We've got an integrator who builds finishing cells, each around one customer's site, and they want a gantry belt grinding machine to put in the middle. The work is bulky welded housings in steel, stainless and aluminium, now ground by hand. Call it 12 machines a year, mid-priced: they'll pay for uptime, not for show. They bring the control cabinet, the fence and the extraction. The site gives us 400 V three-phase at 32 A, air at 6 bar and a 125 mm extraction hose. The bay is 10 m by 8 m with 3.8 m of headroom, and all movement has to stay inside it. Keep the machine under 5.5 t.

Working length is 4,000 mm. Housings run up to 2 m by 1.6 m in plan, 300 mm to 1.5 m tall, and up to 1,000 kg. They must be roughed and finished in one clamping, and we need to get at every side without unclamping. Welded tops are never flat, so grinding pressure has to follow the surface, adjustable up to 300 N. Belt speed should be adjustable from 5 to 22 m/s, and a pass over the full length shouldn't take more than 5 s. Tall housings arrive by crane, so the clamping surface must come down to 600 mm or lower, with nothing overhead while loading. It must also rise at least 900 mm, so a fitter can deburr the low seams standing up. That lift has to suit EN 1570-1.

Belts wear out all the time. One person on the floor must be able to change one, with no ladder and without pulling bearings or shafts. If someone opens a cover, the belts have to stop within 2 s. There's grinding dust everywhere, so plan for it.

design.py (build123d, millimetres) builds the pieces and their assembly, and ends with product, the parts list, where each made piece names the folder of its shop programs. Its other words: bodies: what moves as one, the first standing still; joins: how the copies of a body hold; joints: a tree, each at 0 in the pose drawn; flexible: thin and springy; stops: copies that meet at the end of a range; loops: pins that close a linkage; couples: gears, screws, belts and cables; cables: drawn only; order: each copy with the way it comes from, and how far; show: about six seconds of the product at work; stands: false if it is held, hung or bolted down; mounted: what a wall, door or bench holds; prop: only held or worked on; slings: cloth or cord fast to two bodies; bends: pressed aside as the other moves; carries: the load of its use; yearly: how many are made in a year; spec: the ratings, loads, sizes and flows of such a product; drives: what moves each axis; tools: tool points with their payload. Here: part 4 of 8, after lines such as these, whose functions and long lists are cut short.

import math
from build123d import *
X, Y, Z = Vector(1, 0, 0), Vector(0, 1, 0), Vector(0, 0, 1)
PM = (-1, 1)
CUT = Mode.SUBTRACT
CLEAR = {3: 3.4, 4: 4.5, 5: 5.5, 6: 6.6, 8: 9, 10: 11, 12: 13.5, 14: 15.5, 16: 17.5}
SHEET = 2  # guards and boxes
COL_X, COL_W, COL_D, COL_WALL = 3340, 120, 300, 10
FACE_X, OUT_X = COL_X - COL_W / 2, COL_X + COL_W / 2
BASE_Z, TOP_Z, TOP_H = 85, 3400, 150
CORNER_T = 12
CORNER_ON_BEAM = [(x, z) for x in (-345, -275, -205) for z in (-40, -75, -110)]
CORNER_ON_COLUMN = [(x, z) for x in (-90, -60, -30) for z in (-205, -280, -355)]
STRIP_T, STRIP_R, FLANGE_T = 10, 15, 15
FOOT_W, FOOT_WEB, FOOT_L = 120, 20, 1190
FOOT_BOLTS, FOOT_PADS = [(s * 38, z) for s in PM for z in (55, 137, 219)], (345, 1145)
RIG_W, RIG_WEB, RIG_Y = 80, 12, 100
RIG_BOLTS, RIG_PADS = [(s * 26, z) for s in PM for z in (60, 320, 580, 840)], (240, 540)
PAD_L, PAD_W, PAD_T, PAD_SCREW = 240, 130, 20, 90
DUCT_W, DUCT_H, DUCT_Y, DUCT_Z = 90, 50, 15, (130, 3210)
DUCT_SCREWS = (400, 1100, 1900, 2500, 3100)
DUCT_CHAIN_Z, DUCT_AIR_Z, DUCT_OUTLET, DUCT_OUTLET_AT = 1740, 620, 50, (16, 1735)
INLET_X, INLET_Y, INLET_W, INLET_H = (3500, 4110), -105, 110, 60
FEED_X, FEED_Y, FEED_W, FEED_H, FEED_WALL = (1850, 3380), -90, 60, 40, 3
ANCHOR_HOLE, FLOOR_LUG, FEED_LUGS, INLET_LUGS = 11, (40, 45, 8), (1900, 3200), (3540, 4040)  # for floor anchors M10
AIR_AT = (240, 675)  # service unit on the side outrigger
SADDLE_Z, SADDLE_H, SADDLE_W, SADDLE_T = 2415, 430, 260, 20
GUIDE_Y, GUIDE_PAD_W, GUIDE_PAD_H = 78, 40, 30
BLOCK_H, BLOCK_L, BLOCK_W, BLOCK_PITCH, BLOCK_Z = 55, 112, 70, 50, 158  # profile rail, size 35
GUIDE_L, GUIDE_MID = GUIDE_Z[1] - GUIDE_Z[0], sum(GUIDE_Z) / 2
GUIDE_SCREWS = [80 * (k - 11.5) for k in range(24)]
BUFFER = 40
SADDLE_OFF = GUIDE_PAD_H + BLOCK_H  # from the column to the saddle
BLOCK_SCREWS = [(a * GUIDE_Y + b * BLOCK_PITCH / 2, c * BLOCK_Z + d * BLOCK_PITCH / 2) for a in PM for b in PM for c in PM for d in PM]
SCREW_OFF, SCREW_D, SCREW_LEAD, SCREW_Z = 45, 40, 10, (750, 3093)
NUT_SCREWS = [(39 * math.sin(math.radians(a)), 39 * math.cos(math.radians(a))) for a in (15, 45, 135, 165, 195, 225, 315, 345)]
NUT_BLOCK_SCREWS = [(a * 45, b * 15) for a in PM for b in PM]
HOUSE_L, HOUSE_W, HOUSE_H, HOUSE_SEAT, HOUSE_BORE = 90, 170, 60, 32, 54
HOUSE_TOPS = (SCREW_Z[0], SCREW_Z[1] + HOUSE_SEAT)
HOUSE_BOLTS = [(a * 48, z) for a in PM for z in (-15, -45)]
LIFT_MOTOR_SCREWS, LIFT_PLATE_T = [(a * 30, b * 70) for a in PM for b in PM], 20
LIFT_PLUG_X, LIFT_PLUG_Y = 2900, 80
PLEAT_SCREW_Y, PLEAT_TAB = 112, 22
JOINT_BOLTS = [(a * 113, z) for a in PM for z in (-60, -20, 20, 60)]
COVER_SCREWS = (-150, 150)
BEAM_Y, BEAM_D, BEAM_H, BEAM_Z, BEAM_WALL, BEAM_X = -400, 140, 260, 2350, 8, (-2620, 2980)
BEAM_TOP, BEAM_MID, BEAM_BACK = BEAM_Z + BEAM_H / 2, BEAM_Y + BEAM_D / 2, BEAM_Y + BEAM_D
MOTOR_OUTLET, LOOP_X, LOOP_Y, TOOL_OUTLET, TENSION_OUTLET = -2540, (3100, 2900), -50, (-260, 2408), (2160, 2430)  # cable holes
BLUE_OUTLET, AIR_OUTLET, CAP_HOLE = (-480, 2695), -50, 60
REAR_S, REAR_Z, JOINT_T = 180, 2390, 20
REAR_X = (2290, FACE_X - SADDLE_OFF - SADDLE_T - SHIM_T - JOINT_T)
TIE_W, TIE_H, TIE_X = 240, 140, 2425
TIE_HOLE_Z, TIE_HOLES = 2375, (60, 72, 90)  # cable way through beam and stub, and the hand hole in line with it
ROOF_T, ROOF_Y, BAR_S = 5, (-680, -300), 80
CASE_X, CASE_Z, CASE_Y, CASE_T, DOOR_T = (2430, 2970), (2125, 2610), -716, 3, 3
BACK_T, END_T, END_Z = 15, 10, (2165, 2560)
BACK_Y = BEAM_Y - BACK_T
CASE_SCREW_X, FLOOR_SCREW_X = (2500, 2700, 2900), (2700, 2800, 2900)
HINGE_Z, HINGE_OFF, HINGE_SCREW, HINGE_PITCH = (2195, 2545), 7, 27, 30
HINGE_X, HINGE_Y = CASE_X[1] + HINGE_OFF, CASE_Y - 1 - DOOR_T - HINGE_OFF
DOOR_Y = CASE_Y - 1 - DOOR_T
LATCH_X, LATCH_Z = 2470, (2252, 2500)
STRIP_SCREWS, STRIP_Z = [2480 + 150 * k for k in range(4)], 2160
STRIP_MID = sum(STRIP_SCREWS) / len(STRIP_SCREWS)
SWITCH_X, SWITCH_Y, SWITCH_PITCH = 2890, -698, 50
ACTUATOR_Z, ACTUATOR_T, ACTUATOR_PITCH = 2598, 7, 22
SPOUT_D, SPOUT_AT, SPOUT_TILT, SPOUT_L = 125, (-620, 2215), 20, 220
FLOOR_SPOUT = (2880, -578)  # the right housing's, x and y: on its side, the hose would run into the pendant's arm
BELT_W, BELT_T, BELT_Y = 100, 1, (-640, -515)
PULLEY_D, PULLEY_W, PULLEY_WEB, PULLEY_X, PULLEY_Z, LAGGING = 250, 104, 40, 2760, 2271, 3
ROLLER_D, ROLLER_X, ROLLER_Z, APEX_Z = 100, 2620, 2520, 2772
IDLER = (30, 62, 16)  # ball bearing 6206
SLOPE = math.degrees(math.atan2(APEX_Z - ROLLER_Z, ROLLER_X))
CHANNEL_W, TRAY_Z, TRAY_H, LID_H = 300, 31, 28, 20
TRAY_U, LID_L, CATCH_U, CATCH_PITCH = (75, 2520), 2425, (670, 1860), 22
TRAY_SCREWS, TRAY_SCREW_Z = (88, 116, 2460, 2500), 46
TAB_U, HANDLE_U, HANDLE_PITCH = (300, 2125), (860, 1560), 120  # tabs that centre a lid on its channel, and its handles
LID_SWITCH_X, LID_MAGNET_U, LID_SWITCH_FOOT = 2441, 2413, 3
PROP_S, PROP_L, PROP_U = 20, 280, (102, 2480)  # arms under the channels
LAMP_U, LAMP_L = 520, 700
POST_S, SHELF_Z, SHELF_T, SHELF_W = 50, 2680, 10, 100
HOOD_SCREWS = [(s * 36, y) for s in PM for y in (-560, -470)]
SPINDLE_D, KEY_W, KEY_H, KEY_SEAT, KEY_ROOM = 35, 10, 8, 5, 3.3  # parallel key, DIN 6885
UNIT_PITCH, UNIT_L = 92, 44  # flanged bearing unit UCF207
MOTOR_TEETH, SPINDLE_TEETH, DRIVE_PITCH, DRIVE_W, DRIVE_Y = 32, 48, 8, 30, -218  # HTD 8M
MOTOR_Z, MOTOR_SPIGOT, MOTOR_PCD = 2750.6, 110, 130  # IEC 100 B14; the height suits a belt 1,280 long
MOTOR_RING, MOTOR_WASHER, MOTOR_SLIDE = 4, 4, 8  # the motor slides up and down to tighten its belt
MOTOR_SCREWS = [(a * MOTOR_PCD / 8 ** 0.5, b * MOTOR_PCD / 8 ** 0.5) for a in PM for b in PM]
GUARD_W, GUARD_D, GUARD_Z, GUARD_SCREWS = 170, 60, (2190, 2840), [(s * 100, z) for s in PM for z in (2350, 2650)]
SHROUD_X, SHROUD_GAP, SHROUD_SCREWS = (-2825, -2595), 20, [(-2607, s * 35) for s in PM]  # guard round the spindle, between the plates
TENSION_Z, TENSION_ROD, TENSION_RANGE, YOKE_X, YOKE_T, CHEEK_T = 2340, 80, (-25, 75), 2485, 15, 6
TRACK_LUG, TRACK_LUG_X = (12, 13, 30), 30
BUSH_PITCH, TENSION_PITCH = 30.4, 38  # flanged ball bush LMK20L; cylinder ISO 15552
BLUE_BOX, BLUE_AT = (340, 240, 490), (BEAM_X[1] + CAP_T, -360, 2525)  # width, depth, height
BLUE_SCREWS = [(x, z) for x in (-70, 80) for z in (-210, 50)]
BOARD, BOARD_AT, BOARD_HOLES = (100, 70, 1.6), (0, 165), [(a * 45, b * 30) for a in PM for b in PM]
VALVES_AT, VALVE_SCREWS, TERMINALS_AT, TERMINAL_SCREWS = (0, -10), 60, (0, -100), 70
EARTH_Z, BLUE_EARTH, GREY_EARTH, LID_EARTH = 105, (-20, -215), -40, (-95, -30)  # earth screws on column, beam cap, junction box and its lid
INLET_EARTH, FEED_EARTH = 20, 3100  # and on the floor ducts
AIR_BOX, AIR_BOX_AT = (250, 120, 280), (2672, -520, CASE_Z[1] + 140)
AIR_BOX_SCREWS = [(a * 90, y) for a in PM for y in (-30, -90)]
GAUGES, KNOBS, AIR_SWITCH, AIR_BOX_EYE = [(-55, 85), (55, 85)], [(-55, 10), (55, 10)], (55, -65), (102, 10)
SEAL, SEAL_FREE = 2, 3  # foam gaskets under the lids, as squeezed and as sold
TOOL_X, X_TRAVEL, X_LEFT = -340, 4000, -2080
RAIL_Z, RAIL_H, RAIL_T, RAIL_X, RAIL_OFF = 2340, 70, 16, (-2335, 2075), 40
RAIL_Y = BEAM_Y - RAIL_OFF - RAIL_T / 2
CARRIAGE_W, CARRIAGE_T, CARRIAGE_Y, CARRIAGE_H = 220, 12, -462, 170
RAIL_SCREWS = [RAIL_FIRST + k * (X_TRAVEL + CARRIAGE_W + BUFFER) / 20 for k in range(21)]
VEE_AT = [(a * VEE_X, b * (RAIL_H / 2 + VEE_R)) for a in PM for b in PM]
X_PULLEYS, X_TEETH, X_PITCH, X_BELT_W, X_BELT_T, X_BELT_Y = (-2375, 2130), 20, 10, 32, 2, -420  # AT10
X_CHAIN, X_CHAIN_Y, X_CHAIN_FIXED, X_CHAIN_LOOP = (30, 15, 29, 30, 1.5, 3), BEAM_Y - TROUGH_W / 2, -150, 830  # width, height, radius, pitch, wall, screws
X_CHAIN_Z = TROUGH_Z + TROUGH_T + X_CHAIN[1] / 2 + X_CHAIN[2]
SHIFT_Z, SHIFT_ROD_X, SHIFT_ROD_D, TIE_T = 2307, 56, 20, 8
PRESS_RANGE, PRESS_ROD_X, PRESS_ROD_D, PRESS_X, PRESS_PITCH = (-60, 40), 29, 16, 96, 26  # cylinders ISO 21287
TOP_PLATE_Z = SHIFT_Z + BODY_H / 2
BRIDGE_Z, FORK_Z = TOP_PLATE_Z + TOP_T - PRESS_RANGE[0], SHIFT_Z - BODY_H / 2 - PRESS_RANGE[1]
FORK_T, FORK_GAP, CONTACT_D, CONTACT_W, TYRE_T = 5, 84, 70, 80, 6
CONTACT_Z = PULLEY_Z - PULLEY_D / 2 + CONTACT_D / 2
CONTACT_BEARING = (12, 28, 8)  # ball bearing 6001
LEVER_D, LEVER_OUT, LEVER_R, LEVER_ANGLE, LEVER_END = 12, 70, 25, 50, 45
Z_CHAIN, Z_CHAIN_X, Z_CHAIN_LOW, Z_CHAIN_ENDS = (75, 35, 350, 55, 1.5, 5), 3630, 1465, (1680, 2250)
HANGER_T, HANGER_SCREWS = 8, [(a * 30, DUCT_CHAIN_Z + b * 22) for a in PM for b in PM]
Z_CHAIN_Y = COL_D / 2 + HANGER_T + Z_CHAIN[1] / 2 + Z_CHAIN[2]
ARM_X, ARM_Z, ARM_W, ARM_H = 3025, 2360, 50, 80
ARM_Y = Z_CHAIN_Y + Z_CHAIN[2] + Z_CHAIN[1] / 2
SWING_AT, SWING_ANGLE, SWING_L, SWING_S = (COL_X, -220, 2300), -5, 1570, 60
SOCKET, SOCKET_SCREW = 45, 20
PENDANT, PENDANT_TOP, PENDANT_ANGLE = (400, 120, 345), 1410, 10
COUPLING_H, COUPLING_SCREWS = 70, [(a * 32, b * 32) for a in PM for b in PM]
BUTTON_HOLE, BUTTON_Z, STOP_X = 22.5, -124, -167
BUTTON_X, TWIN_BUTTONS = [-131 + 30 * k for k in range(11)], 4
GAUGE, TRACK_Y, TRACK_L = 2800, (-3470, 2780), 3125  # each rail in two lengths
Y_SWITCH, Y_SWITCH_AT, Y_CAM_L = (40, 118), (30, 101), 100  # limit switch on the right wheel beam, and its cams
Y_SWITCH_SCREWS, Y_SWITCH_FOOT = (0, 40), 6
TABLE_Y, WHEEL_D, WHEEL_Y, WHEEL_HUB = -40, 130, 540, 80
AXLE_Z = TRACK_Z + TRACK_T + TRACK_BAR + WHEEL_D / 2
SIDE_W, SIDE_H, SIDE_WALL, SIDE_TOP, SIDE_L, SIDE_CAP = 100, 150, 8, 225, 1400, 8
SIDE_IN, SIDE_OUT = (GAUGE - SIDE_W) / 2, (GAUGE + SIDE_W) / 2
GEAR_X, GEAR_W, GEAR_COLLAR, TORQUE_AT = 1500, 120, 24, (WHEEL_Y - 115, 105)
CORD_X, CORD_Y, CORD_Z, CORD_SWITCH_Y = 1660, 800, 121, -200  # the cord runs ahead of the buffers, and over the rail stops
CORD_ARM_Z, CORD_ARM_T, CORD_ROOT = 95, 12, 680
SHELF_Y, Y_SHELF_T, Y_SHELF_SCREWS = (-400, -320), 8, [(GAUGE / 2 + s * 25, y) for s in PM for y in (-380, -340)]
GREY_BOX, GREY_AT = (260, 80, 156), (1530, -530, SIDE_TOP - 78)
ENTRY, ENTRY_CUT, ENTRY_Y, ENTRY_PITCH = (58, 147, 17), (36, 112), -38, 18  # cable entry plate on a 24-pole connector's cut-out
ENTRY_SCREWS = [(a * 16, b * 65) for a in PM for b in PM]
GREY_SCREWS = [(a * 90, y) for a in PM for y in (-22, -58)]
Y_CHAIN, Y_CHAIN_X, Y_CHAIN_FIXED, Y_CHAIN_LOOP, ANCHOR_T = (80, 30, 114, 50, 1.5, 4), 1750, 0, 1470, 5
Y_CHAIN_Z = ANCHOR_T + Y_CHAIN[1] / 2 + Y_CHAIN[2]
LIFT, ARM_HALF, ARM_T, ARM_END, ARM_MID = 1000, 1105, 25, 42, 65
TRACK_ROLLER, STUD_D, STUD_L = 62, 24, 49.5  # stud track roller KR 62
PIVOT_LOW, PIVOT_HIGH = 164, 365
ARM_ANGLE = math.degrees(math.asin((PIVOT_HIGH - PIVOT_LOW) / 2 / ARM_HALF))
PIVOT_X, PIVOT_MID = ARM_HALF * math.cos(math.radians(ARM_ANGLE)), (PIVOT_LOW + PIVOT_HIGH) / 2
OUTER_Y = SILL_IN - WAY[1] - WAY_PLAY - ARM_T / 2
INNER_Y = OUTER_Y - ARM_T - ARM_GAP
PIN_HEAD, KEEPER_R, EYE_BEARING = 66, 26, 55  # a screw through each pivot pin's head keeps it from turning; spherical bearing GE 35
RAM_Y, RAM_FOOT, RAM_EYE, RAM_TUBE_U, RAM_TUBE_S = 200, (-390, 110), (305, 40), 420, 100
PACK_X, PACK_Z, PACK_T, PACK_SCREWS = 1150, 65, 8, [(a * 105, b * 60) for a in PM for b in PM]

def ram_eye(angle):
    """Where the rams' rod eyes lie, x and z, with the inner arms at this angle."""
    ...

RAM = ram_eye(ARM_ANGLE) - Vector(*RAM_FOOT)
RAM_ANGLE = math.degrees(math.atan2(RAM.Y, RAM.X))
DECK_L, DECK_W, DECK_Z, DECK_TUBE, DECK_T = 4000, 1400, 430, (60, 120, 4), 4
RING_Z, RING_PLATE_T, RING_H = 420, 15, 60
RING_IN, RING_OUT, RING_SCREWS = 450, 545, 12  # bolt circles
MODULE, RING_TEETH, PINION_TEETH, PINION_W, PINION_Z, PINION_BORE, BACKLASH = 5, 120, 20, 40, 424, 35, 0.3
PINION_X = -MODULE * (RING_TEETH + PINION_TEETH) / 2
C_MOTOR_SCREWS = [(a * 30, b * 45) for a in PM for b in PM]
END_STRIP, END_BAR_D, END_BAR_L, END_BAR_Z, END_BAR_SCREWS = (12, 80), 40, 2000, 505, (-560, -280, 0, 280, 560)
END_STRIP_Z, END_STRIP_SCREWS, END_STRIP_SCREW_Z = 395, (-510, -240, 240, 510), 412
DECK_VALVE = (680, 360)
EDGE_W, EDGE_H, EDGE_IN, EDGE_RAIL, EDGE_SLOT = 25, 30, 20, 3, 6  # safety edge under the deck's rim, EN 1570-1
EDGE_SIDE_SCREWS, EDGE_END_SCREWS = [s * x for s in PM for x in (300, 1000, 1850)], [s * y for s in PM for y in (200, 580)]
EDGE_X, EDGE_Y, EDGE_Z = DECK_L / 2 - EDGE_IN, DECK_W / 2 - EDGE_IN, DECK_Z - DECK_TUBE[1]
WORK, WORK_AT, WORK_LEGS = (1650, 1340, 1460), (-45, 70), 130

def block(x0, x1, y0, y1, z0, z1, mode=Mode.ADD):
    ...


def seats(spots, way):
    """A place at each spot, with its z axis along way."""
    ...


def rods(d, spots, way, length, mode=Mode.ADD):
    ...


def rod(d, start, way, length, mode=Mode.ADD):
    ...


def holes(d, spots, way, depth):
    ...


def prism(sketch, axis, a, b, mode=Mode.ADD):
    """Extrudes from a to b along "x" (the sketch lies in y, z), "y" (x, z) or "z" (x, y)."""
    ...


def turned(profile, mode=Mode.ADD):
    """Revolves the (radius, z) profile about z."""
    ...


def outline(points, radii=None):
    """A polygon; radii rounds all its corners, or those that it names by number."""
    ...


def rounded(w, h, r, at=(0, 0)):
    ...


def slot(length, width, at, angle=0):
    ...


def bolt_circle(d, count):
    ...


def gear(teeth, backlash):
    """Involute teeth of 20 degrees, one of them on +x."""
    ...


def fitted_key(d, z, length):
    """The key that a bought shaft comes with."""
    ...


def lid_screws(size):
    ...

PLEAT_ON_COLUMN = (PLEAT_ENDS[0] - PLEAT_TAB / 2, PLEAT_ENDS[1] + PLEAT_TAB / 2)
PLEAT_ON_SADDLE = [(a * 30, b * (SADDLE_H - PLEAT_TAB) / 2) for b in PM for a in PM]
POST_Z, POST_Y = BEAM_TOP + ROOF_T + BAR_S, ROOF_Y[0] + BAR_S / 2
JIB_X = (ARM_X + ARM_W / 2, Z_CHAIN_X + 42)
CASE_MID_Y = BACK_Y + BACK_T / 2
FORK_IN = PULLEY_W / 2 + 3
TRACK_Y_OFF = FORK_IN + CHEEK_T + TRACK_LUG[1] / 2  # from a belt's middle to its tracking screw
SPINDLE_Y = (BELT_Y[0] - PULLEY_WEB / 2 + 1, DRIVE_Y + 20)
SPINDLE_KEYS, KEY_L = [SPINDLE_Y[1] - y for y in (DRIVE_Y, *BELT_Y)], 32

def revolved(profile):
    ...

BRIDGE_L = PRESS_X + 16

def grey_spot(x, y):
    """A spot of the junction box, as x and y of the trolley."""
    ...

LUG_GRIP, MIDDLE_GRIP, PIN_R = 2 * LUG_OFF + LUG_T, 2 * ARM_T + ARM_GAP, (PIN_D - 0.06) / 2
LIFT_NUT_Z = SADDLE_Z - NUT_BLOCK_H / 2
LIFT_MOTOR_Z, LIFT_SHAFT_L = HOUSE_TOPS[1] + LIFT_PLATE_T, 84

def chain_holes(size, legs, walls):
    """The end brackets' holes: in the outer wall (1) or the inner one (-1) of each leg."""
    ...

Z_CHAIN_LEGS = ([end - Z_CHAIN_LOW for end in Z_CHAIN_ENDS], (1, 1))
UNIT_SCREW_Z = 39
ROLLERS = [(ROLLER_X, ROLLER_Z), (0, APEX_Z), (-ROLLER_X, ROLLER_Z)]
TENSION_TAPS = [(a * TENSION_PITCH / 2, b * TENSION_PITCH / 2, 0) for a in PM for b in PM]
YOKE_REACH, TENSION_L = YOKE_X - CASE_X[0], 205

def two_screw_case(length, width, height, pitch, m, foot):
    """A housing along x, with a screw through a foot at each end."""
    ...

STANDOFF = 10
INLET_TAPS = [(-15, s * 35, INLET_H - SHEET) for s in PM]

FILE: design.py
def make_power_pack():
    with BuildPart() as part:
        prism(rounded(240, 160, 8), "z", 0, 8)
        block(-70, 70, -45, 45, 8, 180)
        rod(160, (0, -45, 105), -Y, 290)
        rod(180, (0, 45, 105), Y, 280)
        holes(CLEAR[8], [(x, y, 0) for x, y in PACK_SCREWS], Z, 8)
    return part.part


def ram_end(z, way):
    rod(80, (0, -ARM_T / 2, z), Y, ARM_T)
    block(-25, 25, -ARM_T / 2, ARM_T / 2, z, z + way * 62)
    holes(EYE_BEARING, [(0, -ARM_T / 2, z)], Y, ARM_T)


def make_ram_barrel():
    with BuildPart() as part:
        rod(95, (0, 0, 60), Z, 540)
        ram_end(0, 1)
        holes(50.1, [(0, 0, 600)], -Z, 410)
    return part.part


def make_ram_rod():
    with BuildPart() as part:
        rod(50, (0, 0, 200), Z, RAM.length - 260)
        ram_end(RAM.length, -1)
    return part.part


def make_track_roller_stud():
    return revolved([(0, -STUD_L), (STUD_D / 2, -STUD_L), (STUD_D / 2, 0), (19, 0), (19, 0.9), (15, 0.9), (15, 30), (0, 30)])


RING_RACE, RING_LOW = 496, PINION_Z - RING_Z


def make_slewing_ring_base():
    with BuildPart() as part:
        turned([(205, 0), (RING_RACE / 2 - 0.1, 0), (RING_RACE / 2 - 0.1, 44), (205, 44)])
        holes(CLEAR[12], [(x, y, 0) for x, y in bolt_circle(RING_IN, RING_SCREWS)], Z, 44)
    return part.part


def make_slewing_ring_gear():
    with BuildPart() as part:
        prism(gear(RING_TEETH, BACKLASH), "z", RING_LOW, RING_LOW + PINION_W)
        rod(580, (0, 0, RING_LOW), Z, RING_H - RING_LOW)
        holes(RING_RACE, [(0, 0, 0)], Z, RING_H)
        holes(10, [(x, y, RING_H) for x, y in bolt_circle(RING_OUT, RING_SCREWS)], -Z, 24)
    return part.part


C_SHOULDER = PINION_Z - RING_Z + RING_PLATE_T


def make_turntable_gear_motor():
    with BuildPart() as part:
        prism(rounded(110, 110, 8), "z", -110, 0)
        prism(rounded(90, 90, 14, (0, -60)), "y", 55, 320)
        rod(69.5, (0, 0, 0), Z, 5)
        holes(45.2, [(0, 0, 5)], -Z, 45)
        holes(8, [(x, y, 0) for x, y in C_MOTOR_SCREWS], -Z, 14)
    return part.part


def make_turntable_gear_shaft():
    top = C_SHOULDER + PINION_W - 1
    with BuildPart() as part:
        turned([(0, -40), (22.5, -40), (22.5, C_SHOULDER), (PINION_BORE / 2, C_SHOULDER), (PINION_BORE / 2, top), (0, top)])
        fitted_key(PINION_BORE, C_SHOULDER + PINION_W / 2, KEY_L)
        holes(10, [(0, 0, top)], -Z, 22)
    return part.part


def make_deck_valve():
    with BuildPart() as part:
        add(two_screw_case(34, 30, 30, 50, 4, 6))
        rod(14, (0, 15, 16), Y, 35)
    return part.part


def safety_edge(length, screws):
    """Along x, under z = 0. The rubber contact strip clips over the screws of its rail; both are drawn as one piece"""
    w = EDGE_W / 2
    with BuildPart() as part:
        prism(outline([(-w, 0), (-w, -EDGE_H), (w, -EDGE_H), (w, 0)], {1: 10, 2: 10}), "x", -length / 2, length / 2)
        for x in screws:
            prism(slot(CLEAR[5] + EDGE_SLOT, CLEAR[5], (x, 0)), "z", -EDGE_RAIL, 0, CUT)
            prism(slot(11 + EDGE_SLOT, 11, (x, 0)), "z", -EDGE_H, -EDGE_RAIL, CUT)
    return part.part


def make_workpiece():
    """A welded stainless housing on four feet, with a hopper and a flange inside."""
    w, d, h = WORK
    low, t = WORK_LEGS, 3
    feet = [(a * (w / 2 - 70), b * (d / 2 - 70), 0) for a in PM for b in PM]
    with BuildPart() as part:
        prism(rounded(w, d, 8), "z", low, low + h)
        prism(rounded(w - 2 * t, d - 2 * t, 5), "z", low + t, low + h - t, CUT)
        block(w / 2 - t, w / 2, 250 - d / 2, d / 2 - 140, low + 60, low + h - 160, CUT)
        block(-w / 2 + 200, w / 2 - 100, d / 2 - t, d / 2, low + 60, low + h - 160, CUT)
        block(25 - w / 2, 225 - w / 2, -d / 2, t - d / 2, low + 650, low + 990, CUT)
        for x, z, bore, rim in ((495, 615, 150, 230), (755, 800, 60, 90)):
            rod(rim, (x, -d / 2, low + z), -Y, 8)
            holes(bore, [(x, -d / 2 - 8, low + z)], Y, 8 + t)
        holes(40, [(w / 2, d / 2 - 55, low + 150 + 68 * k) for k in range(5)], -X, t)
        block(200, 360, 270, 370, low + t, low + h - t)
        prism(outline([(50, 1360), (390, 940), (725, 1360)]), "y", 250, 390)
        rod(370, (280, 210, 750), Y, 60)
        holes(320, [(280, 210, 750)], Y, 30)
        rods(100, feet, Z, 18)
        rods(20, feet, Z, low)
    return part.part


# ---------------------------------------------------------------- where the copies stand; of a pair, the right one comes first

RIGHT_LEFT = (1, -1)
SIDES = [Location(), Rot(0, 0, 180)]


def within(frames, places):
    return [frame * place for frame in frames for place in places]


def facing(spot, way, x_dir=Z):
    return Plane(spot, x_dir=x_dir, z_dir=way).location


FEET = [Location((s * COL_X, -COL_D / 2, BASE_Z), (0, 0, -90)) for s in RIGHT_LEFT]
RIGS = [Location((s * COL_X, COL_D / 2, BASE_Z), (0, 0, 90)) for s in RIGHT_LEFT] + [Pos(OUT_X, RIG_Y, BASE_Z)]
PADS = within(FEET, [Pos(u, 0, 0) for u in FOOT_PADS]) + within(RIGS, [Pos(u, 0, 0) for u in RIG_PADS])
CORNERS = within(SIDES, [Pos(OUT_X, 0, TOP_Z)])
FACES = within(SIDES, [Pos(FACE_X, 0, 0)])
GUIDES = within(FACES, [Pos(0, s * GUIDE_Y, GUIDE_MID) for s in PM])
BLOCKS = within(GUIDES, [Pos(-GUIDE_PAD_H, 0, SADDLE_Z - GUIDE_MID + s * BLOCK_Z) for s in PM])
LIFT_BUFFERS = within(GUIDES, [facing((-GUIDE_PAD_H, 0, s * (GUIDE_L + BUFFER) / 2), -X) for s in PM])
LIFT_AXES = within(FACES, [Pos(-SCREW_OFF, 0, 0)])
SADDLES = within(FACES, [Pos(-SADDLE_OFF, 0, SADDLE_Z)])
SADDLE_COVERS = within(SADDLES, [Location((-SADDLE_T / 2, s * SADDLE_W / 2, 0), (90 + 90 * s, 0, 0)) for s in PM])
CASES = [Pos(s * PULLEY_X, BACK_Y, PULLEY_Z) for s in RIGHT_LEFT]
HINGES = [Location((s * HINGE_X, HINGE_Y, z), (0, 90 - 90 * s, 0)) for s in RIGHT_LEFT for z in HINGE_Z]
LATCHES = [facing((s * LATCH_X, DOOR_Y, z), -Y, X * -s) for s in RIGHT_LEFT for z in LATCH_Z]
SWITCHES = [Pos(s * SWITCH_X, SWITCH_Y, CASE_Z[1]) for s in RIGHT_LEFT]
ACTUATORS = [facing((s * SWITCH_X, DOOR_Y, ACTUATOR_Z), -Y, X) for s in RIGHT_LEFT]
CHANNELS = [Location((0, BACK_Y - CHANNEL_W / 2, APEX_Z), (0, s * SLOPE, 0)) * Pos(0, 0, TRAY_Z) for s in RIGHT_LEFT]
CATCHES = [frame * facing((s * u, a * CHANNEL_W / 2, TRAY_H), Y * a, X) for frame, s in zip(CHANNELS, RIGHT_LEFT) for u in CATCH_U for a in PM]
LID_PLACES = [frame * Pos(0, 0, TRAY_H + LID_H) * turn for frame, turn in zip(CHANNELS, (Rot(180, 0, 0), Rot(0, 180, 0)))]
LID_HANDLES = within(LID_PLACES, [facing((u, 0, 0), -Z, X) for u in HANDLE_U])
LID_MAGNETS = within(LID_PLACES, [facing((LID_MAGNET_U, 0, 0), -Z, Y)])
LID_SWITCHES = [facing((s * LID_SWITCH_X, BACK_Y - CHANNEL_W / 2, CASE_Z[1]), Z, Y) for s in RIGHT_LEFT]
LAMP = CHANNELS[0] * Location((LAMP_U, 0, 0), (180, 0, 0))
SPINDLE_UNITS = [facing((-PULLEY_X, y, PULLEY_Z), -Y) for y in (BACK_Y, BEAM_BACK)]
SPINDLE_AT = facing((-PULLEY_X, SPINDLE_Y[1], PULLEY_Z), -Y)
DRIVE_PULLEYS = [facing((-PULLEY_X, y, PULLEY_Z), -Y) for y in BELT_Y]
MOTOR_AT = facing((-PULLEY_X, BEAM_BACK - MOTOR_RING, MOTOR_Z), Y, -X)
MOTOR_FIXINGS = within([MOTOR_AT], [Pos(x, y, MOTOR_RING + BACK_T) for x, y in MOTOR_SCREWS])
KEYED_PULLEYS = [facing((-PULLEY_X, DRIVE_Y, MOTOR_Z), Y, -X), facing((-PULLEY_X, DRIVE_Y, PULLEY_Z), Y), facing((X_PULLEYS[1], X_BELT_Y, RAIL_Z), -Y)]
GUARD_AT = Pos(-PULLEY_X, BEAM_BACK + BACK_T, PULLEY_Z)
SHROUD_AT = Pos(0, BEAM_MID, BEAM_Z)
ROLLER_AXLES = [facing((x, BACK_Y, z), -Y) for x, z in ROLLERS]
GUIDE_ROLLERS = within(ROLLER_AXLES, [Pos(0, 0, BACK_Y - y) for y in BELT_Y])
AXLE_ENDS = within(GUIDE_ROLLERS[::2], [Pos(0, 0, PULLEY_W / 2)]) + within(LIFT_AXES, [Pos(0, 0, LIFT_MOTOR_Z + LIFT_SHAFT_L)])
ROLLER_BEARINGS = within(GUIDE_ROLLERS, [Location((0, 0, s * (PULLEY_W / 2 - IDLER[2])), (90 - 90 * s, 0, 0)) for s in PM])
TENSIONERS = [facing((CASE_X[0], y, TENSION_Z), X) for y in BELT_Y]
BALL_BUSHES = within(TENSIONERS, [Pos(s * TENSION_ROD, 0, END_T) for s in PM])
TENSION_PULLEYS = [facing((PULLEY_X, y, PULLEY_Z), -Y) for y in BELT_Y]
TRACK_LUGS = [Pos(PULLEY_X + TRACK_LUG_X, y + s * TRACK_Y_OFF, PULLEY_Z) for y, s in zip(BELT_Y, PM)]
TENSION_YOKES = [Location((YOKE_X, y, TENSION_Z), (90 - 90 * s, 0, 0)) for y, s in zip(BELT_Y, PM)]
TENSION_BEARINGS = within(TENSION_PULLEYS, [Location((0, 0, s * (PULLEY_WEB / 2 - IDLER[2])), (90 - 90 * s, 0, 0)) for s in PM])
BLUE = Location(BLUE_AT, (0, 0, 90))
BLUE_WALL = BLUE * facing((0, -SHEET, 0), -Y, X)
GREY = Pos(0, TABLE_Y, 0) * Location(GREY_AT, (0, 0, 90))
GREY_WALL = GREY * facing((0, -SHEET, 0), -Y, X)
ENTRY_AT = GREY * facing((GREY_BOX[0] / 2, ENTRY_Y, 0), X, Y)
TERMINALS = [BLUE_WALL * Pos(*TERMINALS_AT), GREY_WALL]
AIR_FRONT = Pos(*AIR_BOX_AT) * facing((0, -AIR_BOX[1], 0), -Y, X)
X_MOTOR_AT = facing((X_PULLEYS[1], BEAM_Y + BEAM_WALL, RAIL_Z), -Y)
X_BUFFERS = [facing((x, RAIL_Y - RAIL_T / 2, RAIL_Z), -Y) for x in (RAIL_SCREWS[0], RAIL_SCREWS[-1])]
CARRIAGE = Pos(TOOL_X, CARRIAGE_Y, RAIL_Z)
VEES = within([CARRIAGE], [facing((x, 0, z), Y) for x, z in VEE_AT])
SHIFT_AT = facing((TOOL_X, CARRIAGE_Y - CARRIAGE_T, SHIFT_Z), -Y, X)
TOOL = Pos(TOOL_X, BELT_Y[0], 0)
PRESSES = within([TOOL], [Pos(s * PRESS_X, 0, TOP_PLATE_Z) for s in PM])
LEVER_AT = TOOL * Pos(-BRIDGE_L, 0, BRIDGE_Z + LEVER_D / 2)
CONTACT_AT = TOOL * facing((0, 0, CONTACT_Z), -Y)
CONTACT_BEARINGS = within([CONTACT_AT], [Location((0, 0, s * (CONTACT_W / 2 - CONTACT_BEARING[2])), (90 - 90 * s, 0, 0)) for s in PM])
Z_CHAIN_AT = facing((Z_CHAIN_X, Z_CHAIN_Y, Z_CHAIN_LOW), X, -Z)
X_CHAIN_AT = facing((X_CHAIN_LOOP, X_CHAIN_Y, X_CHAIN_Z), -Y, X)
Y_CHAIN_AT = facing((Y_CHAIN_X, Y_CHAIN_LOOP, Y_CHAIN_Z), X, Y)
SWING = Location(SWING_AT, (0, 0, SWING_ANGLE))
ELBOW = SWING * Location((0, -SWING_L, 0), (0, 0, 180))
DROP_AT = (ELBOW.position.X, ELBOW.position.Y, PENDANT_TOP)
COUPLING = Location(DROP_AT, (0, 0, SWING_ANGLE)) * Location((0, 0, COUPLING_H - SOCKET), (180, 0, 0))
PENDANT_HUB = Location(DROP_AT, (0, 0, PENDANT_ANGLE))
PENDANT_AT = PENDANT_HUB * Pos(0, PENDANT[1] / 2, -PENDANT[2] / 2)
PENDANT_FACE = PENDANT_AT * facing((0, -PENDANT[1], 0), -Y, X)
ARM_TUBES = [SWING * facing((0, -SOCKET, 0), -Y, X), ELBOW * facing((0, 0, -SOCKET), -Z, X)]
TRACKS = [Location((s * GAUGE / 2, TRACK_Y[0] + TRACK_L * (k + 0.5), 0), (0, 0, 180 * k)) for s in RIGHT_LEFT for k in (0, 1)]
TABLE = Pos(0, TABLE_Y, 0)
TABLE_SIDES = within([TABLE], SIDES)
AXLES = within([TABLE], [facing((0, s * WHEEL_Y, AXLE_Z), X) for s in PM])
AXLE_UNITS = within([TABLE], [facing((s * SIDE_OUT, a * WHEEL_Y, AXLE_Z), X * s) for a in PM for s in RIGHT_LEFT])
AXLE_BOSSES = within([TABLE], [facing((s * SIDE_IN, a * WHEEL_Y, AXLE_Z), X * -s) for s in RIGHT_LEFT for a in PM])
Y_SWITCH_PLACE = TABLE * facing((SIDE_OUT, *Y_SWITCH_AT), X, Y)
ENCODER_AT = TABLE * facing((-GEAR_X, -WHEEL_Y, AXLE_Z), -X)
CORD_SWITCH_AT = TABLE * Pos(CORD_X, CORD_SWITCH_Y, CORD_ARM_Z + CORD_ARM_T)
PACK_AT = TABLE * Pos(PACK_X, 0, PACK_Z)
INNER = TABLE * Location((0, 0, PIVOT_MID), (0, -ARM_ANGLE, 0))
OUTER = TABLE * Location((0, 0, PIVOT_MID), (0, ARM_ANGLE, 0))
RAMS = within([TABLE], [Location((RAM_FOOT[0], s * RAM_Y, RAM_FOOT[1]), (0, 90 - RAM_ANGLE, 0)) for s in PM])
TRACK_ROLLERS = [frame * facing((ARM_HALF, s * (y + ARM_T / 2), 0), Y * s) for frame, y in ((INNER, INNER_Y), (OUTER, OUTER_Y)) for s in PM]
PIVOT_PINS = ([TABLE * facing((-PIVOT_X, s * (y + head * LUG_GRIP / 2), z), Y * (s * head)) for y, z, head in ((INNER_Y, PIVOT_LOW, -1), (OUTER_Y, PIVOT_HIGH, 1)) for s in PM]
              + [TABLE * facing((x, s * (RAM_Y - LUG_GRIP / 2), z), Y * -s, Z.rotate(Axis.Y, -lean))
                 for (x, z), lean in ((RAM_FOOT, 0), (tuple(ram_eye(ARM_ANGLE))[:2], ARM_ANGLE)) for s in PM])
ARM_BOSSES = [INNER * facing((0, s * (INNER_Y + ARM_T / 2), 0), Y * s) for s in PM]
SIDE_EDGES, END_EDGES = within(TABLE_SIDES, [Pos(0, -EDGE_Y, EDGE_Z)]), within(TABLE_SIDES, [Location((EDGE_X, 0, EDGE_Z), (0, 0, 90))])
MIDDLE_PINS = [TABLE * facing((0, s * (OUTER_Y + ARM_T / 2), PIVOT_MID), Y * s) for s in PM]
END_BARS = [TABLE * Pos(s * (DECK_L + END_STRIP[0]) / 2, 0, 0) for s in RIGHT_LEFT]
END_STRIPS = within(TABLE_SIDES, [Pos((DECK_L + END_STRIP[0]) / 2, 0, END_STRIP_Z)])
RING_AT = TABLE * Pos(0, 0, RING_Z)
C_MOTOR_AT = RING_AT * Pos(PINION_X, 0, -RING_PLATE_T)
C_SHAFT_AT = C_MOTOR_AT * Rot(0, 0, 180 / PINION_TEETH)
DECK_VALVE_AT = TABLE * facing((DECK_VALVE[0], -DECK_W / 2, DECK_VALVE[1]), -Y)


def chain_screws(frame, size, legs):
    """Two at the fixed end, then two at the moving end."""
    return [frame * seats([spot + way * size[4]], way)[0] for spot, way in chain_holes(size, *legs)]


def pair_of(frames, pitch, z):
    return within(frames, [Pos(s * pitch / 2, 0, z) for s in PM])


def panel_nuts(frames, wall):
    return within(frames, [Location((0, 0, -wall), (180, 0, 0))])

BUTTONS = within([PENDANT_FACE], [Pos(x, BUTTON_Z) for x in BUTTON_X])
AIR_PARTS = within([AIR_FRONT], [Pos(*spot) for spot in [*GAUGES, *KNOBS, AIR_SWITCH]])
BEAM_GROMMETS = [*seats([(x, BEAM_Y, z) for x, z in (TOOL_OUTLET, TENSION_OUTLET)], -Y), Pos(MOTOR_OUTLET, BEAM_MID, BEAM_TOP),
                 *seats([(LOOP_X[1], BEAM_MID, BEAM_TOP - BEAM_H), (LOOP_X[0], LOOP_Y, REAR_Z - REAR_S / 2)], -Z), facing((ARM_X, REAR_S / 2 - 8, ARM_Z), -Y)]
EARTH_POINTS = [facing((OUT_X, DUCT_Y, EARTH_Z), X), BLUE_WALL * Pos(*BLUE_EARTH), GREY * facing((0, GREY_EARTH, GREY_BOX[2] / 2 - SHEET), -Z, X),
                GREY * facing((LID_EARTH[0], -GREY_BOX[1], LID_EARTH[1]), -Y, X), Pos(INLET_X[0] + INLET_EARTH, INLET_Y, INLET_H), Pos(FEED_EARTH, FEED_Y, FEED_H)]
BLUE_ENTRY, CAP_ENTRY = facing((BLUE_AT[0], *BLUE_OUTLET), -X), facing((BLUE_AT[0] + SHEET, BEAM_MID, BEAM_Z), X)

# Screws that go into thin sheet, each with a weld nut behind it
AT_HINGES = within(HINGES, seats([(0, HINGE_SCREW, s * HINGE_PITCH / 2) for s in PM], X))
AT_DOORS = within(HINGES, [facing((-HINGE_SCREW, 0, s * HINGE_PITCH / 2), -Y) for s in PM])
AT_SWITCHES, AT_LAMP = pair_of(SWITCHES, SWITCH_PITCH, 6), pair_of([LAMP], LAMP_L + 24, 4)
AT_CHANNELS = [frame * facing((s * u, CHANNEL_W / 2 + BACK_T, TRAY_SCREW_Z - TRAY_Z), Y, X) for frame, s in zip(CHANNELS, RIGHT_LEFT) for u in TRAY_SCREWS]
AT_CATCHES = [frame * facing((s * u, a * (CHANNEL_W / 2 + 2), TRAY_H + level * CATCH_PITCH / 2), Y * a, X)
              for level in PM for frame, s in zip(CHANNELS, RIGHT_LEFT) for u in CATCH_U for a in PM]
AT_HOOD = seats([(x, y, SHELF_Z) for x, y in HOOD_SCREWS], -Z)
AT_VALVES, AT_TERMINALS = pair_of([BLUE_WALL * Pos(*VALVES_AT)], 2 * VALVE_SCREWS, 6), pair_of(TERMINALS, 2 * TERMINAL_SCREWS, 2)
AT_AIR_BOX = within([Pos(*AIR_BOX_AT)], [Pos(x, y, SHEET - AIR_BOX[2] / 2) for x, y in AIR_BOX_SCREWS])
AT_LIDS = [frame * facing(spot, -Y, X) for frame, size in ((BLUE, BLUE_BOX), (Pos(*AIR_BOX_AT), AIR_BOX), (PENDANT_AT, PENDANT), (GREY, GREY_BOX)) for spot in lid_screws(size)]
AT_JUNCTION_BOX = within([TABLE], [Pos(*grey_spot(x, y), SIDE_TOP + Y_SHELF_T) for x, y in GREY_SCREWS])
AT_ENTRY = within([ENTRY_AT], [Pos(x, y, ENTRY[2]) for x, y in ENTRY_SCREWS])
AT_LID_SWITCHES, AT_LID_MAGNETS = pair_of(LID_SWITCHES, SWITCH_PITCH, LID_SWITCH_FOOT), pair_of(LID_MAGNETS, SWITCH_PITCH, LID_SWITCH_FOOT)
HOUSINGS, TRAYS, LIDS = ["Right housing-1", "Left housing-1"], ["Right channel-1", "Left channel-1"], ["Channel lid-1", "Channel lid-2"]
DOORS = ["Right door-1", "Left door-1"]
BOXES = ["Terminal box-1", "Air box-1", "Pendant case-1", "Junction box-1"]
BOX_FRAMES = ["Terminal box frame-1", "Pendant frame-1", "Junction box frame-1"]
WALLS = {HOUSINGS[0]: CASE_T, DOORS[0]: DOOR_T}
WELD_NUTS = [(hosts[k * len(hosts) // len(screws)], place) for screws, clamped, hosts in [
    (AT_HINGES, HINGE_OFF, HOUSINGS), (AT_SWITCHES, 6, HOUSINGS), (AT_AIR_BOX, SHEET, HOUSINGS[:1]), (AT_HOOD, SHELF_T, ["Apex hood-1"]),
    (AT_CHANNELS, BACK_T, TRAYS), (AT_CATCHES, 2, TRAYS + LIDS), (AT_LAMP, 4, TRAYS[:1]),
    (AT_LIDS[4:8], SHEET, BOXES[1:2]), (AT_LIDS[:4] + AT_LIDS[8:], SHEET + SEAL, BOX_FRAMES), (AT_ENTRY, ENTRY[2], BOX_FRAMES[2:]),
    (AT_LID_SWITCHES, LID_SWITCH_FOOT, HOUSINGS), (AT_LID_MAGNETS, LID_SWITCH_FOOT, LIDS),
    (AT_VALVES, 6, BOXES[:1]), (AT_TERMINALS, 2, BOXES[::3]), (AT_JUNCTION_BOX, Y_SHELF_T, BOXES[3:]),
    (AT_DOORS, HINGE_OFF, DOORS), (EARTH_POINTS[3:4], 0, ["Junction box lid-1"]),
] for k, place in enumerate(panel_nuts(screws, clamped + WALLS.get(hosts[0], SHEET)))]

AT = {
    # Portal
    "Right column": [Pos(COL_X, 0, 0)],
    "Left column": [Pos(-COL_X, 0, 0)],
    "Guide pad": GUIDES,
    "Top beam": CORNERS,
    "Top beam grommet": within(SIDES, [facing((LIFT_PLUG_X, LIFT_PLUG_Y, TOP_Z - TOP_H), -Z, X)]),
    "Corner plate": within(CORNERS, [Pos(0, -COL_D / 2 - CORNER_T, 0), Pos(0, COL_D / 2, 0)]),
    "Corner screw": within(CORNERS, [p for s in PM for p in seats([(x, s * (COL_D / 2 + CORNER_T), z) for x, z in CORNER_ON_BEAM + CORNER_ON_COLUMN], Y * s)]),
    "Foot web": FEET,
    "Foot strip": FEET,
    "Foot sole": FEET,
    "Foot flange": FEET,
    "Foot cap": within(FEET, [Pos(FOOT_L, 0, 0)]),
    "Outrigger web": RIGS,
    "Outrigger strip": RIGS,
    "Outrigger sole": RIGS,
    "Outrigger flange": RIGS,
    "Levelling pad": PADS,
    "Levelling mount": within(PADS, [Pos(0, s * PAD_SCREW, -BASE_Z) for s in PM]),
    "Levelling nut": within(PADS, [Location((0, s * PAD_SCREW, -PAD_T), (180, 0, 0)) for s in PM]),
    "Foot screw": within(FEET, seats([(FLANGE_T, y, z) for y, z in FOOT_BOLTS], X)) + within(RIGS, seats([(FLANGE_T, y, z) for y, z in RIG_BOLTS], X)),
    "Column duct": [Pos(OUT_X, DUCT_Y, 0)],
    "Duct grommet": [Pos(OUT_X, DUCT_Y, 0) * facing((DUCT_H, *DUCT_OUTLET_AT), X)],
    "Duct screw": seats([(OUT_X + SHEET, DUCT_Y, z) for z in DUCT_SCREWS], X),
    "Inlet duct": [Pos(INLET_X[0], INLET_Y, 0)],
    "Machine connector": [Pos(INLET_X[1], INLET_Y, 0)],
    "Connector screw": within([Pos(INLET_X[1], INLET_Y, SHEET)], seats(INLET_TAPS, Z)),
    "Feed duct": [Pos(sum(FEED_X) / 2, FEED_Y, FEED_H / 2)],
    "Duct bush": [Pos(FEED_X[1], FEED_Y, FEED_H / 2), Location((FEED_X[0], FEED_Y, FEED_H / 2), (0, 0, 180))],
    "Floor lug": [Pos(x, y, 0) for row, y in ((FEED_LUGS, FEED_Y + FEED_W / 2), (INLET_LUGS, INLET_Y + INLET_W / 2)) for x in row],
    "Chain anchor": [Pos(Y_CHAIN_X, 0, 0)],
    "Chain bracket": [Pos(COL_X, COL_D / 2, 0)],
    "Bracket screw": seats([(COL_X + x, COL_D / 2 + HANGER_T, z) for x, z in HANGER_SCREWS], Y),
    "Air service unit": [RIGS[2] * Pos(AIR_AT[0], -RIG_WEB / 2, AIR_AT[1])],
    "Service unit screw": within(RIGS[2:], seats([(AIR_AT[0] + s * 30, -RIG_WEB / 2 - 4, AIR_AT[1] + 35) for s in PM], -Y)),
    # Z axis
    "Lift rail": within(GUIDES, [Pos(-GUIDE_PAD_H, 0, 0)]),
    "Lift block": BLOCKS,
    "Lift rail screw": within(GUIDES, seats([(-GUIDE_PAD_H - 17, 0, z) for z in GUIDE_SCREWS], -X)),
    "Lift buffer": LIFT_BUFFERS,
    "Lift buffer screw": within(LIFT_BUFFERS, [Pos(0, 0, 30)]),
    "Ball screw": LIFT_AXES,
    "Ball nut": within(LIFT_AXES, [Pos(0, 0, LIFT_NUT_Z)]),
    "Nut block": within(LIFT_AXES, [Pos(0, 0, SADDLE_Z)]),
    "Ball nut screw": within(LIFT_AXES, seats([(x, y, LIFT_NUT_Z - 14) for x, y in NUT_SCREWS], -Z)),
    "Screw housing": within(LIFT_AXES, [Pos(0, 0, z) for z in HOUSE_TOPS]),
    "Housing shim": within(LIFT_AXES, [Pos(0, 0, z) for z in HOUSE_TOPS]),
    "Housing bolt": within(LIFT_AXES, seats([(SCREW_OFF - HOUSE_L, y, top + z) for top in HOUSE_TOPS for y, z in HOUSE_BOLTS], -X)),
    "Fixed bearing outer ring": within(LIFT_AXES, [Pos(0, 0, SCREW_Z[1])]),
    "Fixed bearing inner ring": within(LIFT_AXES, [Pos(0, 0, SCREW_Z[1])]),
    "Floating bearing outer ring": within(LIFT_AXES, [Location((0, 0, SCREW_Z[0]), (180, 0, 0))]),
    "Floating bearing inner ring": within(LIFT_AXES, [Location((0, 0, SCREW_Z[0]), (180, 0, 0))]),
    "Bearing lock nut": within(LIFT_AXES, [Pos(0, 0, HOUSE_TOPS[1])]),
    "Bearing cover": within(LIFT_AXES, [Pos(0, 0, HOUSE_TOPS[1])]),
    "Lift gear motor": within(LIFT_AXES, [Pos(0, 0, LIFT_MOTOR_Z)]),
    "Lift gear shaft": within(LIFT_AXES, [Pos(0, 0, LIFT_MOTOR_Z)]),
    "Lift motor screw": within(LIFT_AXES, seats([(x, y, LIFT_MOTOR_Z + 12) for x, y in LIFT_MOTOR_SCREWS], Z)),
    "Saddle": SADDLES,
    "Block screw": within(SADDLES, seats([(-SADDLE_T, y, z) for y, z in BLOCK_SCREWS], -X)),
    "Nut block screw": within(SADDLES, seats([(-SADDLE_T, y, z) for y, z in NUT_BLOCK_SCREWS], -X)),
    "Saddle cover": SADDLE_COVERS,
    "Saddle cover screw": within(SADDLE_COVERS, seats([(0, -SHEET, z) for z in COVER_SCREWS], -Y)),
    "Lower pleated cover": FACES,
    "Upper pleated cover": FACES,
    "Pleat screw": within(FACES, seats([(-2, s * PLEAT_SCREW_Y, z) for z in PLEAT_ON_COLUMN for s in PM], -X)),
    "Saddle pleat screw": within(SADDLES, seats([(-SADDLE_T - 2, y, z) for y, z in PLEAT_ON_SADDLE], -X)),
    # Belt beam
    "Belt beam": [Pos(0, BEAM_Y, BEAM_Z)],
    "Beam grommet": BEAM_GROMMETS,
    "Beam tie": [Pos(s * TIE_X, (BEAM_BACK - REAR_S / 2) / 2, REAR_Z) for s in RIGHT_LEFT],
    "Right beam stub": [Pos(sum(REAR_X) / 2, 0, REAR_Z)],
    "Left beam stub": [Pos(-sum(REAR_X) / 2, 0, REAR_Z)],
    "Beam flange": within(SIDES, [Pos(REAR_X[1], 0, REAR_Z)]),
    "Beam shim": within(SIDES, [Pos(REAR_X[1] + JOINT_T, 0, REAR_Z)]),
    "Beam screw": within(SIDES, seats([(REAR_X[1], y, REAR_Z + z) for y, z in JOINT_BOLTS], -X)),
    "Beam roof": [Pos(0, sum(ROOF_Y) / 2, BEAM_TOP + ROOF_T / 2)],
    "Top bar": [Pos(0, POST_Y, POST_Z - BAR_S / 2)],
    "Beam cap": [Pos(BEAM_X[1], 0, BEAM_Z)],
    "Rail spacer": [Pos(0, BEAM_Y, RAIL_Z)],
    "Right back plate": [CASES[0]],
    "Left back plate": [CASES[1]],
    "Motor plate": [Pos(-PULLEY_X, BEAM_BACK, PULLEY_Z)],
    "Tension plate": [Pos(CASE_X[0], BACK_Y, TENSION_Z)],
    "End plate": [Pos(-CASE_X[0] - END_T, BACK_Y, TENSION_Z)],
    "Apex post": [Pos(0, POST_Y, POST_Z)],
    "Apex shelf": [Pos(0, POST_Y, SHELF_Z)],
    "Apex plate": [Pos(0, BACK_Y, APEX_Z)],
    "Chain arm": [Pos(ARM_X, (ARM_Y + REAR_S / 2) / 2, ARM_Z)],
    "Chain jib": [Pos(sum(JIB_X) / 2, ARM_Y - ARM_W / 2, ARM_Z)],
    "Arm grommet": [facing((ARM_X + ARM_W / 2 - 4, ARM_Y - ARM_W / 2, ARM_Z), -X), facing((Z_CHAIN_X, ARM_Y - ARM_W / 2, ARM_Z - ARM_H / 2), -Z, X)],
    "Tie grommet": [facing((TIE_X, BEAM_BACK, TIE_HOLE_Z), Y)],
    "Stub grommet": [facing((TIE_X, 8 - REAR_S / 2, TIE_HOLE_Z), Y)],
    "Hand hole plug": [facing((TIE_X, REAR_S / 2, TIE_HOLE_Z), Y)],
    "Chain hanger": [Pos(Z_CHAIN_X, ARM_Y, Z_CHAIN_ENDS[1])],
    "Lift chain": [Z_CHAIN_AT],
    "Lift chain screw": chain_screws(Z_CHAIN_AT, Z_CHAIN, Z_CHAIN_LEGS),
    # Belt drive
    "Spindle bearing": SPINDLE_UNITS,
    "Spindle bearing ring": SPINDLE_UNITS,
    "Spindle bearing screw": within(SPINDLE_UNITS, [Pos(a * UNIT_PITCH / 2, b * UNIT_PITCH / 2, 16) for a in PM for b in PM]),
    "Spindle grub screw": within(SPINDLE_UNITS, seats([(-SPINDLE_D / 2 - 6, 0, UNIT_SCREW_Z)], -X)),
    "Spindle": [SPINDLE_AT],
    "Spindle key": within([SPINDLE_AT], [Pos(SPINDLE_D / 2 - KEY_SEAT, 0, z) for z in SPINDLE_KEYS]),
    "Pulley spacer": [DRIVE_PULLEYS[1] * Pos(0, 0, PULLEY_WEB / 2)],
    "Drive pulley": DRIVE_PULLEYS,
    "Pulley lagging": within(DRIVE_PULLEYS, [Pos(0, 0, 1 - PULLEY_W / 2)]),
    "Shaft washer": [DRIVE_PULLEYS[0] * Pos(0, 0, PULLEY_WEB / 2), C_SHAFT_AT * Pos(0, 0, C_SHOULDER + PINION_W)],
    "Shaft end screw, thread lock": [DRIVE_PULLEYS[0] * Pos(0, 0, PULLEY_WEB / 2 + 5), C_SHAFT_AT * Pos(0, 0, C_SHOULDER + PINION_W + 5)],
    "Belt motor": [MOTOR_AT],
    "Belt motor shaft": [MOTOR_AT],
    "Motor ring": [MOTOR_AT],
    "Motor washer": MOTOR_FIXINGS,
    "Belt motor screw": within(MOTOR_FIXINGS, [Pos(0, 0, MOTOR_WASHER)]),
    "Motor pulley": [KEYED_PULLEYS[0]],
    "Spindle pulley": [KEYED_PULLEYS[1]],
    "Drive belt": [Pos(-PULLEY_X, DRIVE_Y, PULLEY_Z)],
    "Drive guard": [GUARD_AT],
    "Guard end": [Pos(-PULLEY_X, BEAM_BACK + BACK_T + (GUARD_D + 1) / 2, z + s * SHEET / 2) for z, s in zip(GUARD_Z, PM)],
    "Guard screw": [*within([GUARD_AT], seats([(x, SHEET, z - PULLEY_Z) for x, z in GUARD_SCREWS], Y)),
                    *within([SHROUD_AT], [p for s, gap in ((1, 0), (-1, SHROUD_GAP)) for p in seats([(x, y, s * (BEAM_H / 2 + gap + SHEET)) for x, y in SHROUD_SCREWS], Z * s)]),
                    *(p for edges, row in ((SIDE_EDGES, EDGE_SIDE_SCREWS), (END_EDGES, EDGE_END_SCREWS)) for p in within(edges, seats([(x, 0, -EDGE_RAIL) for x in row], -Z)))],
    "Spindle guard": [SHROUD_AT],
    "Guard standoff": within([SHROUD_AT], seats([(x, y, -BEAM_H / 2) for x, y in SHROUD_SCREWS], -Z)),
    "Roller axle": ROLLER_AXLES,
    "Roller axle bolt": within(ROLLER_AXLES, seats([(0, 0, -BACK_T)], -Z)),
    "Guide roller": GUIDE_ROLLERS,
    "Roller bearing outer ring": ROLLER_BEARINGS,
    "Roller bearing inner ring": ROLLER_BEARINGS,
    "Bearing spacer": within(GUIDE_ROLLERS, [Pos(0, 0, IDLER[2] - PULLEY_W / 2)]),
    "Roller spacer": within(GUIDE_ROLLERS[1::2], [Pos(0, 0, PULLEY_W / 2)]),
    "Axle washer": AXLE_ENDS,
    "Axle end screw, thread lock": within(AXLE_ENDS, [Pos(0, 0, 5)]),
    "Tension cylinder": TENSIONERS,
    "Tension piston": TENSIONERS,
    "Tension cylinder screw": within(TENSIONERS, [Pos(x, y, END_T) for x, y, _ in TENSION_TAPS]),
    "Ball bush": BALL_BUSHES,
    "Ball bush screw": within(BALL_BUSHES, [Pos(a * BUSH_PITCH / 2, b * BUSH_PITCH / 2, 8) for a in PM for b in PM]),
    "Tension rod": within(BALL_BUSHES, [Location((0, 0, YOKE_REACH - END_T), (180, 0, 0))]),
    "Tension yoke": TENSION_YOKES,
    "Pivot cheek": [Pos(YOKE_X, y - s * (FORK_IN + CHEEK_T / 2), TENSION_Z) for y, s in zip(BELT_Y, PM)],
    "Tracking cheek": [Pos(YOKE_X, y + s * (FORK_IN + CHEEK_T / 2), TENSION_Z) for y, s in zip(BELT_Y, PM)],
    "Tracking lug": TRACK_LUGS,
    "Tracking screw": within(TRACK_LUGS, [facing((TRACK_LUG[0] / 2, 0, 0), X)]),
    "Tracking nut": within(TRACK_LUGS, [facing((-TRACK_LUG[0] / 2, 0, 0), -X)]),
    "Tension rod screw": within(BALL_BUSHES, [Pos(0, 0, YOKE_REACH - END_T + YOKE_T)]),
    "Piston nut": within(TENSIONERS, [Pos(0, 0, YOKE_REACH + YOKE_T)]),
    "Tension axle": [facing((PULLEY_X, y, PULLEY_Z), Y * s) for y, s in zip(BELT_Y, PM)],
    "Tension pulley": TENSION_PULLEYS,
    "Tension bearing outer ring": TENSION_BEARINGS,
    "Tension bearing inner ring": TENSION_BEARINGS,
    "Tension spacer": within(TENSION_BEARINGS, [Pos(0, 0, IDLER[2])]),
    "Abrasive belt": [Pos(0, y, PULLEY_Z) for y in BELT_Y],
    # Guards and boxes of the belt unit
    "Weld nut": [place for _, place in WELD_NUTS],
    "Right housing": [CASES[0]],
    "Left housing": [CASES[1]],
    "Right housing floor": [CASES[0]],
    "Left housing floor": [CASES[1]],
    "Dust spout": [Location((*FLOOR_SPOUT, CASE_Z[0]), (0, 180 - SPOUT_TILT, 0)), Location((-CASE_X[1], *SPOUT_AT), (0, SPOUT_TILT - 90, 0)) * Rot(0, 0, 180)],
    "Housing screw": [p for s in RIGHT_LEFT for p in seats([(s * x, CASE_MID_Y, CASE_Z[1]) for x in CASE_SCREW_X], Z) + seats([(s * x, CASE_MID_Y, CASE_Z[0]) for x in FLOOR_SCREW_X], -Z)],
    "Right door": [Pos(PULLEY_X, DOOR_Y, PULLEY_Z)],
    "Left door": [Pos(-PULLEY_X, DOOR_Y, PULLEY_Z)],
    "Wear strip": [Pos(s * STRIP_MID, DOOR_Y + DOOR_T, STRIP_Z) for s in RIGHT_LEFT],
    "Wear strip screw": seats([(s * x, DOOR_Y, STRIP_Z) for s in RIGHT_LEFT for x in STRIP_SCREWS], -Y),
    "Hinge leaf": HINGES,
    "Door leaf": HINGES,
    "Hinge screw": AT_HINGES,
    "Door screw": AT_DOORS,
    "Latch case": LATCHES,
    "Latch handle": LATCHES,
    "Latch tongue": LATCHES,
    "Latch nut": panel_nuts(LATCHES, DOOR_T),
    "Door switch": SWITCHES,
    "Door actuator": ACTUATORS,
    "Actuator screw": pair_of(ACTUATORS, ACTUATOR_PITCH, ACTUATOR_T),
    "Switch screw": AT_SWITCHES + within([Y_SWITCH_PLACE], [Pos(0, z, Y_SWITCH_FOOT) for z in Y_SWITCH_SCREWS]),
    "Channel arm": [frame * Pos(s * u, (CHANNEL_W - PROP_L) / 2, -PROP_S / 2) for u in PROP_U for frame, s in zip(CHANNELS, RIGHT_LEFT)],
    "Right channel": [CHANNELS[0]],
    "Left channel": [CHANNELS[1]],
    "Channel screw": AT_CHANNELS,
    "Channel lid": LID_PLACES,
    "Lid tab": within(LID_PLACES, [Location((u, s * (CHANNEL_W / 2 - SHEET), 0), (0, 0, 90 - 90 * s)) for u in TAB_U for s in PM]),
    "Lid handle": LID_HANDLES,
    "Lid switch": LID_SWITCHES,
    "Lid actuator": LID_MAGNETS,
    "Lid catch": CATCHES,
    "Catch screw": AT_CATCHES,
    "Work lamp": [LAMP],
    "Lamp screw": AT_LAMP,
    "Apex hood": [Pos(0, POST_Y, SHELF_Z + SHELF_T)],
    "Apex face": [Pos(0, DOOR_Y, SHELF_Z + SHELF_T)],
    "Hood screw": AT_HOOD,
    "Terminal box": [BLUE],
    "Terminal box frame": [BLUE],
    "Terminal box lid": [BLUE],
    "Terminal box gasket": [BLUE],
    "Terminal box screw": within([BLUE_WALL], [Pos(x, z) for x, z in BLUE_SCREWS]),
    "Valve bank": [BLUE_WALL * Pos(*VALVES_AT)],
    "Terminal strip": TERMINALS,
    "Valve bank screw": AT_VALVES,
    "Terminal screw": AT_TERMINALS,
    "Board standoff": within([BLUE_WALL * Pos(*BOARD_AT)], [Pos(x, y) for x, y in BOARD_HOLES]),
    "Standoff nut": panel_nuts(within([BLUE_WALL * Pos(*BOARD_AT)], [Pos(x, y) for x, y in BOARD_HOLES]), SHEET),
    "Valve board": [BLUE_WALL * Pos(*BOARD_AT, STANDOFF)],
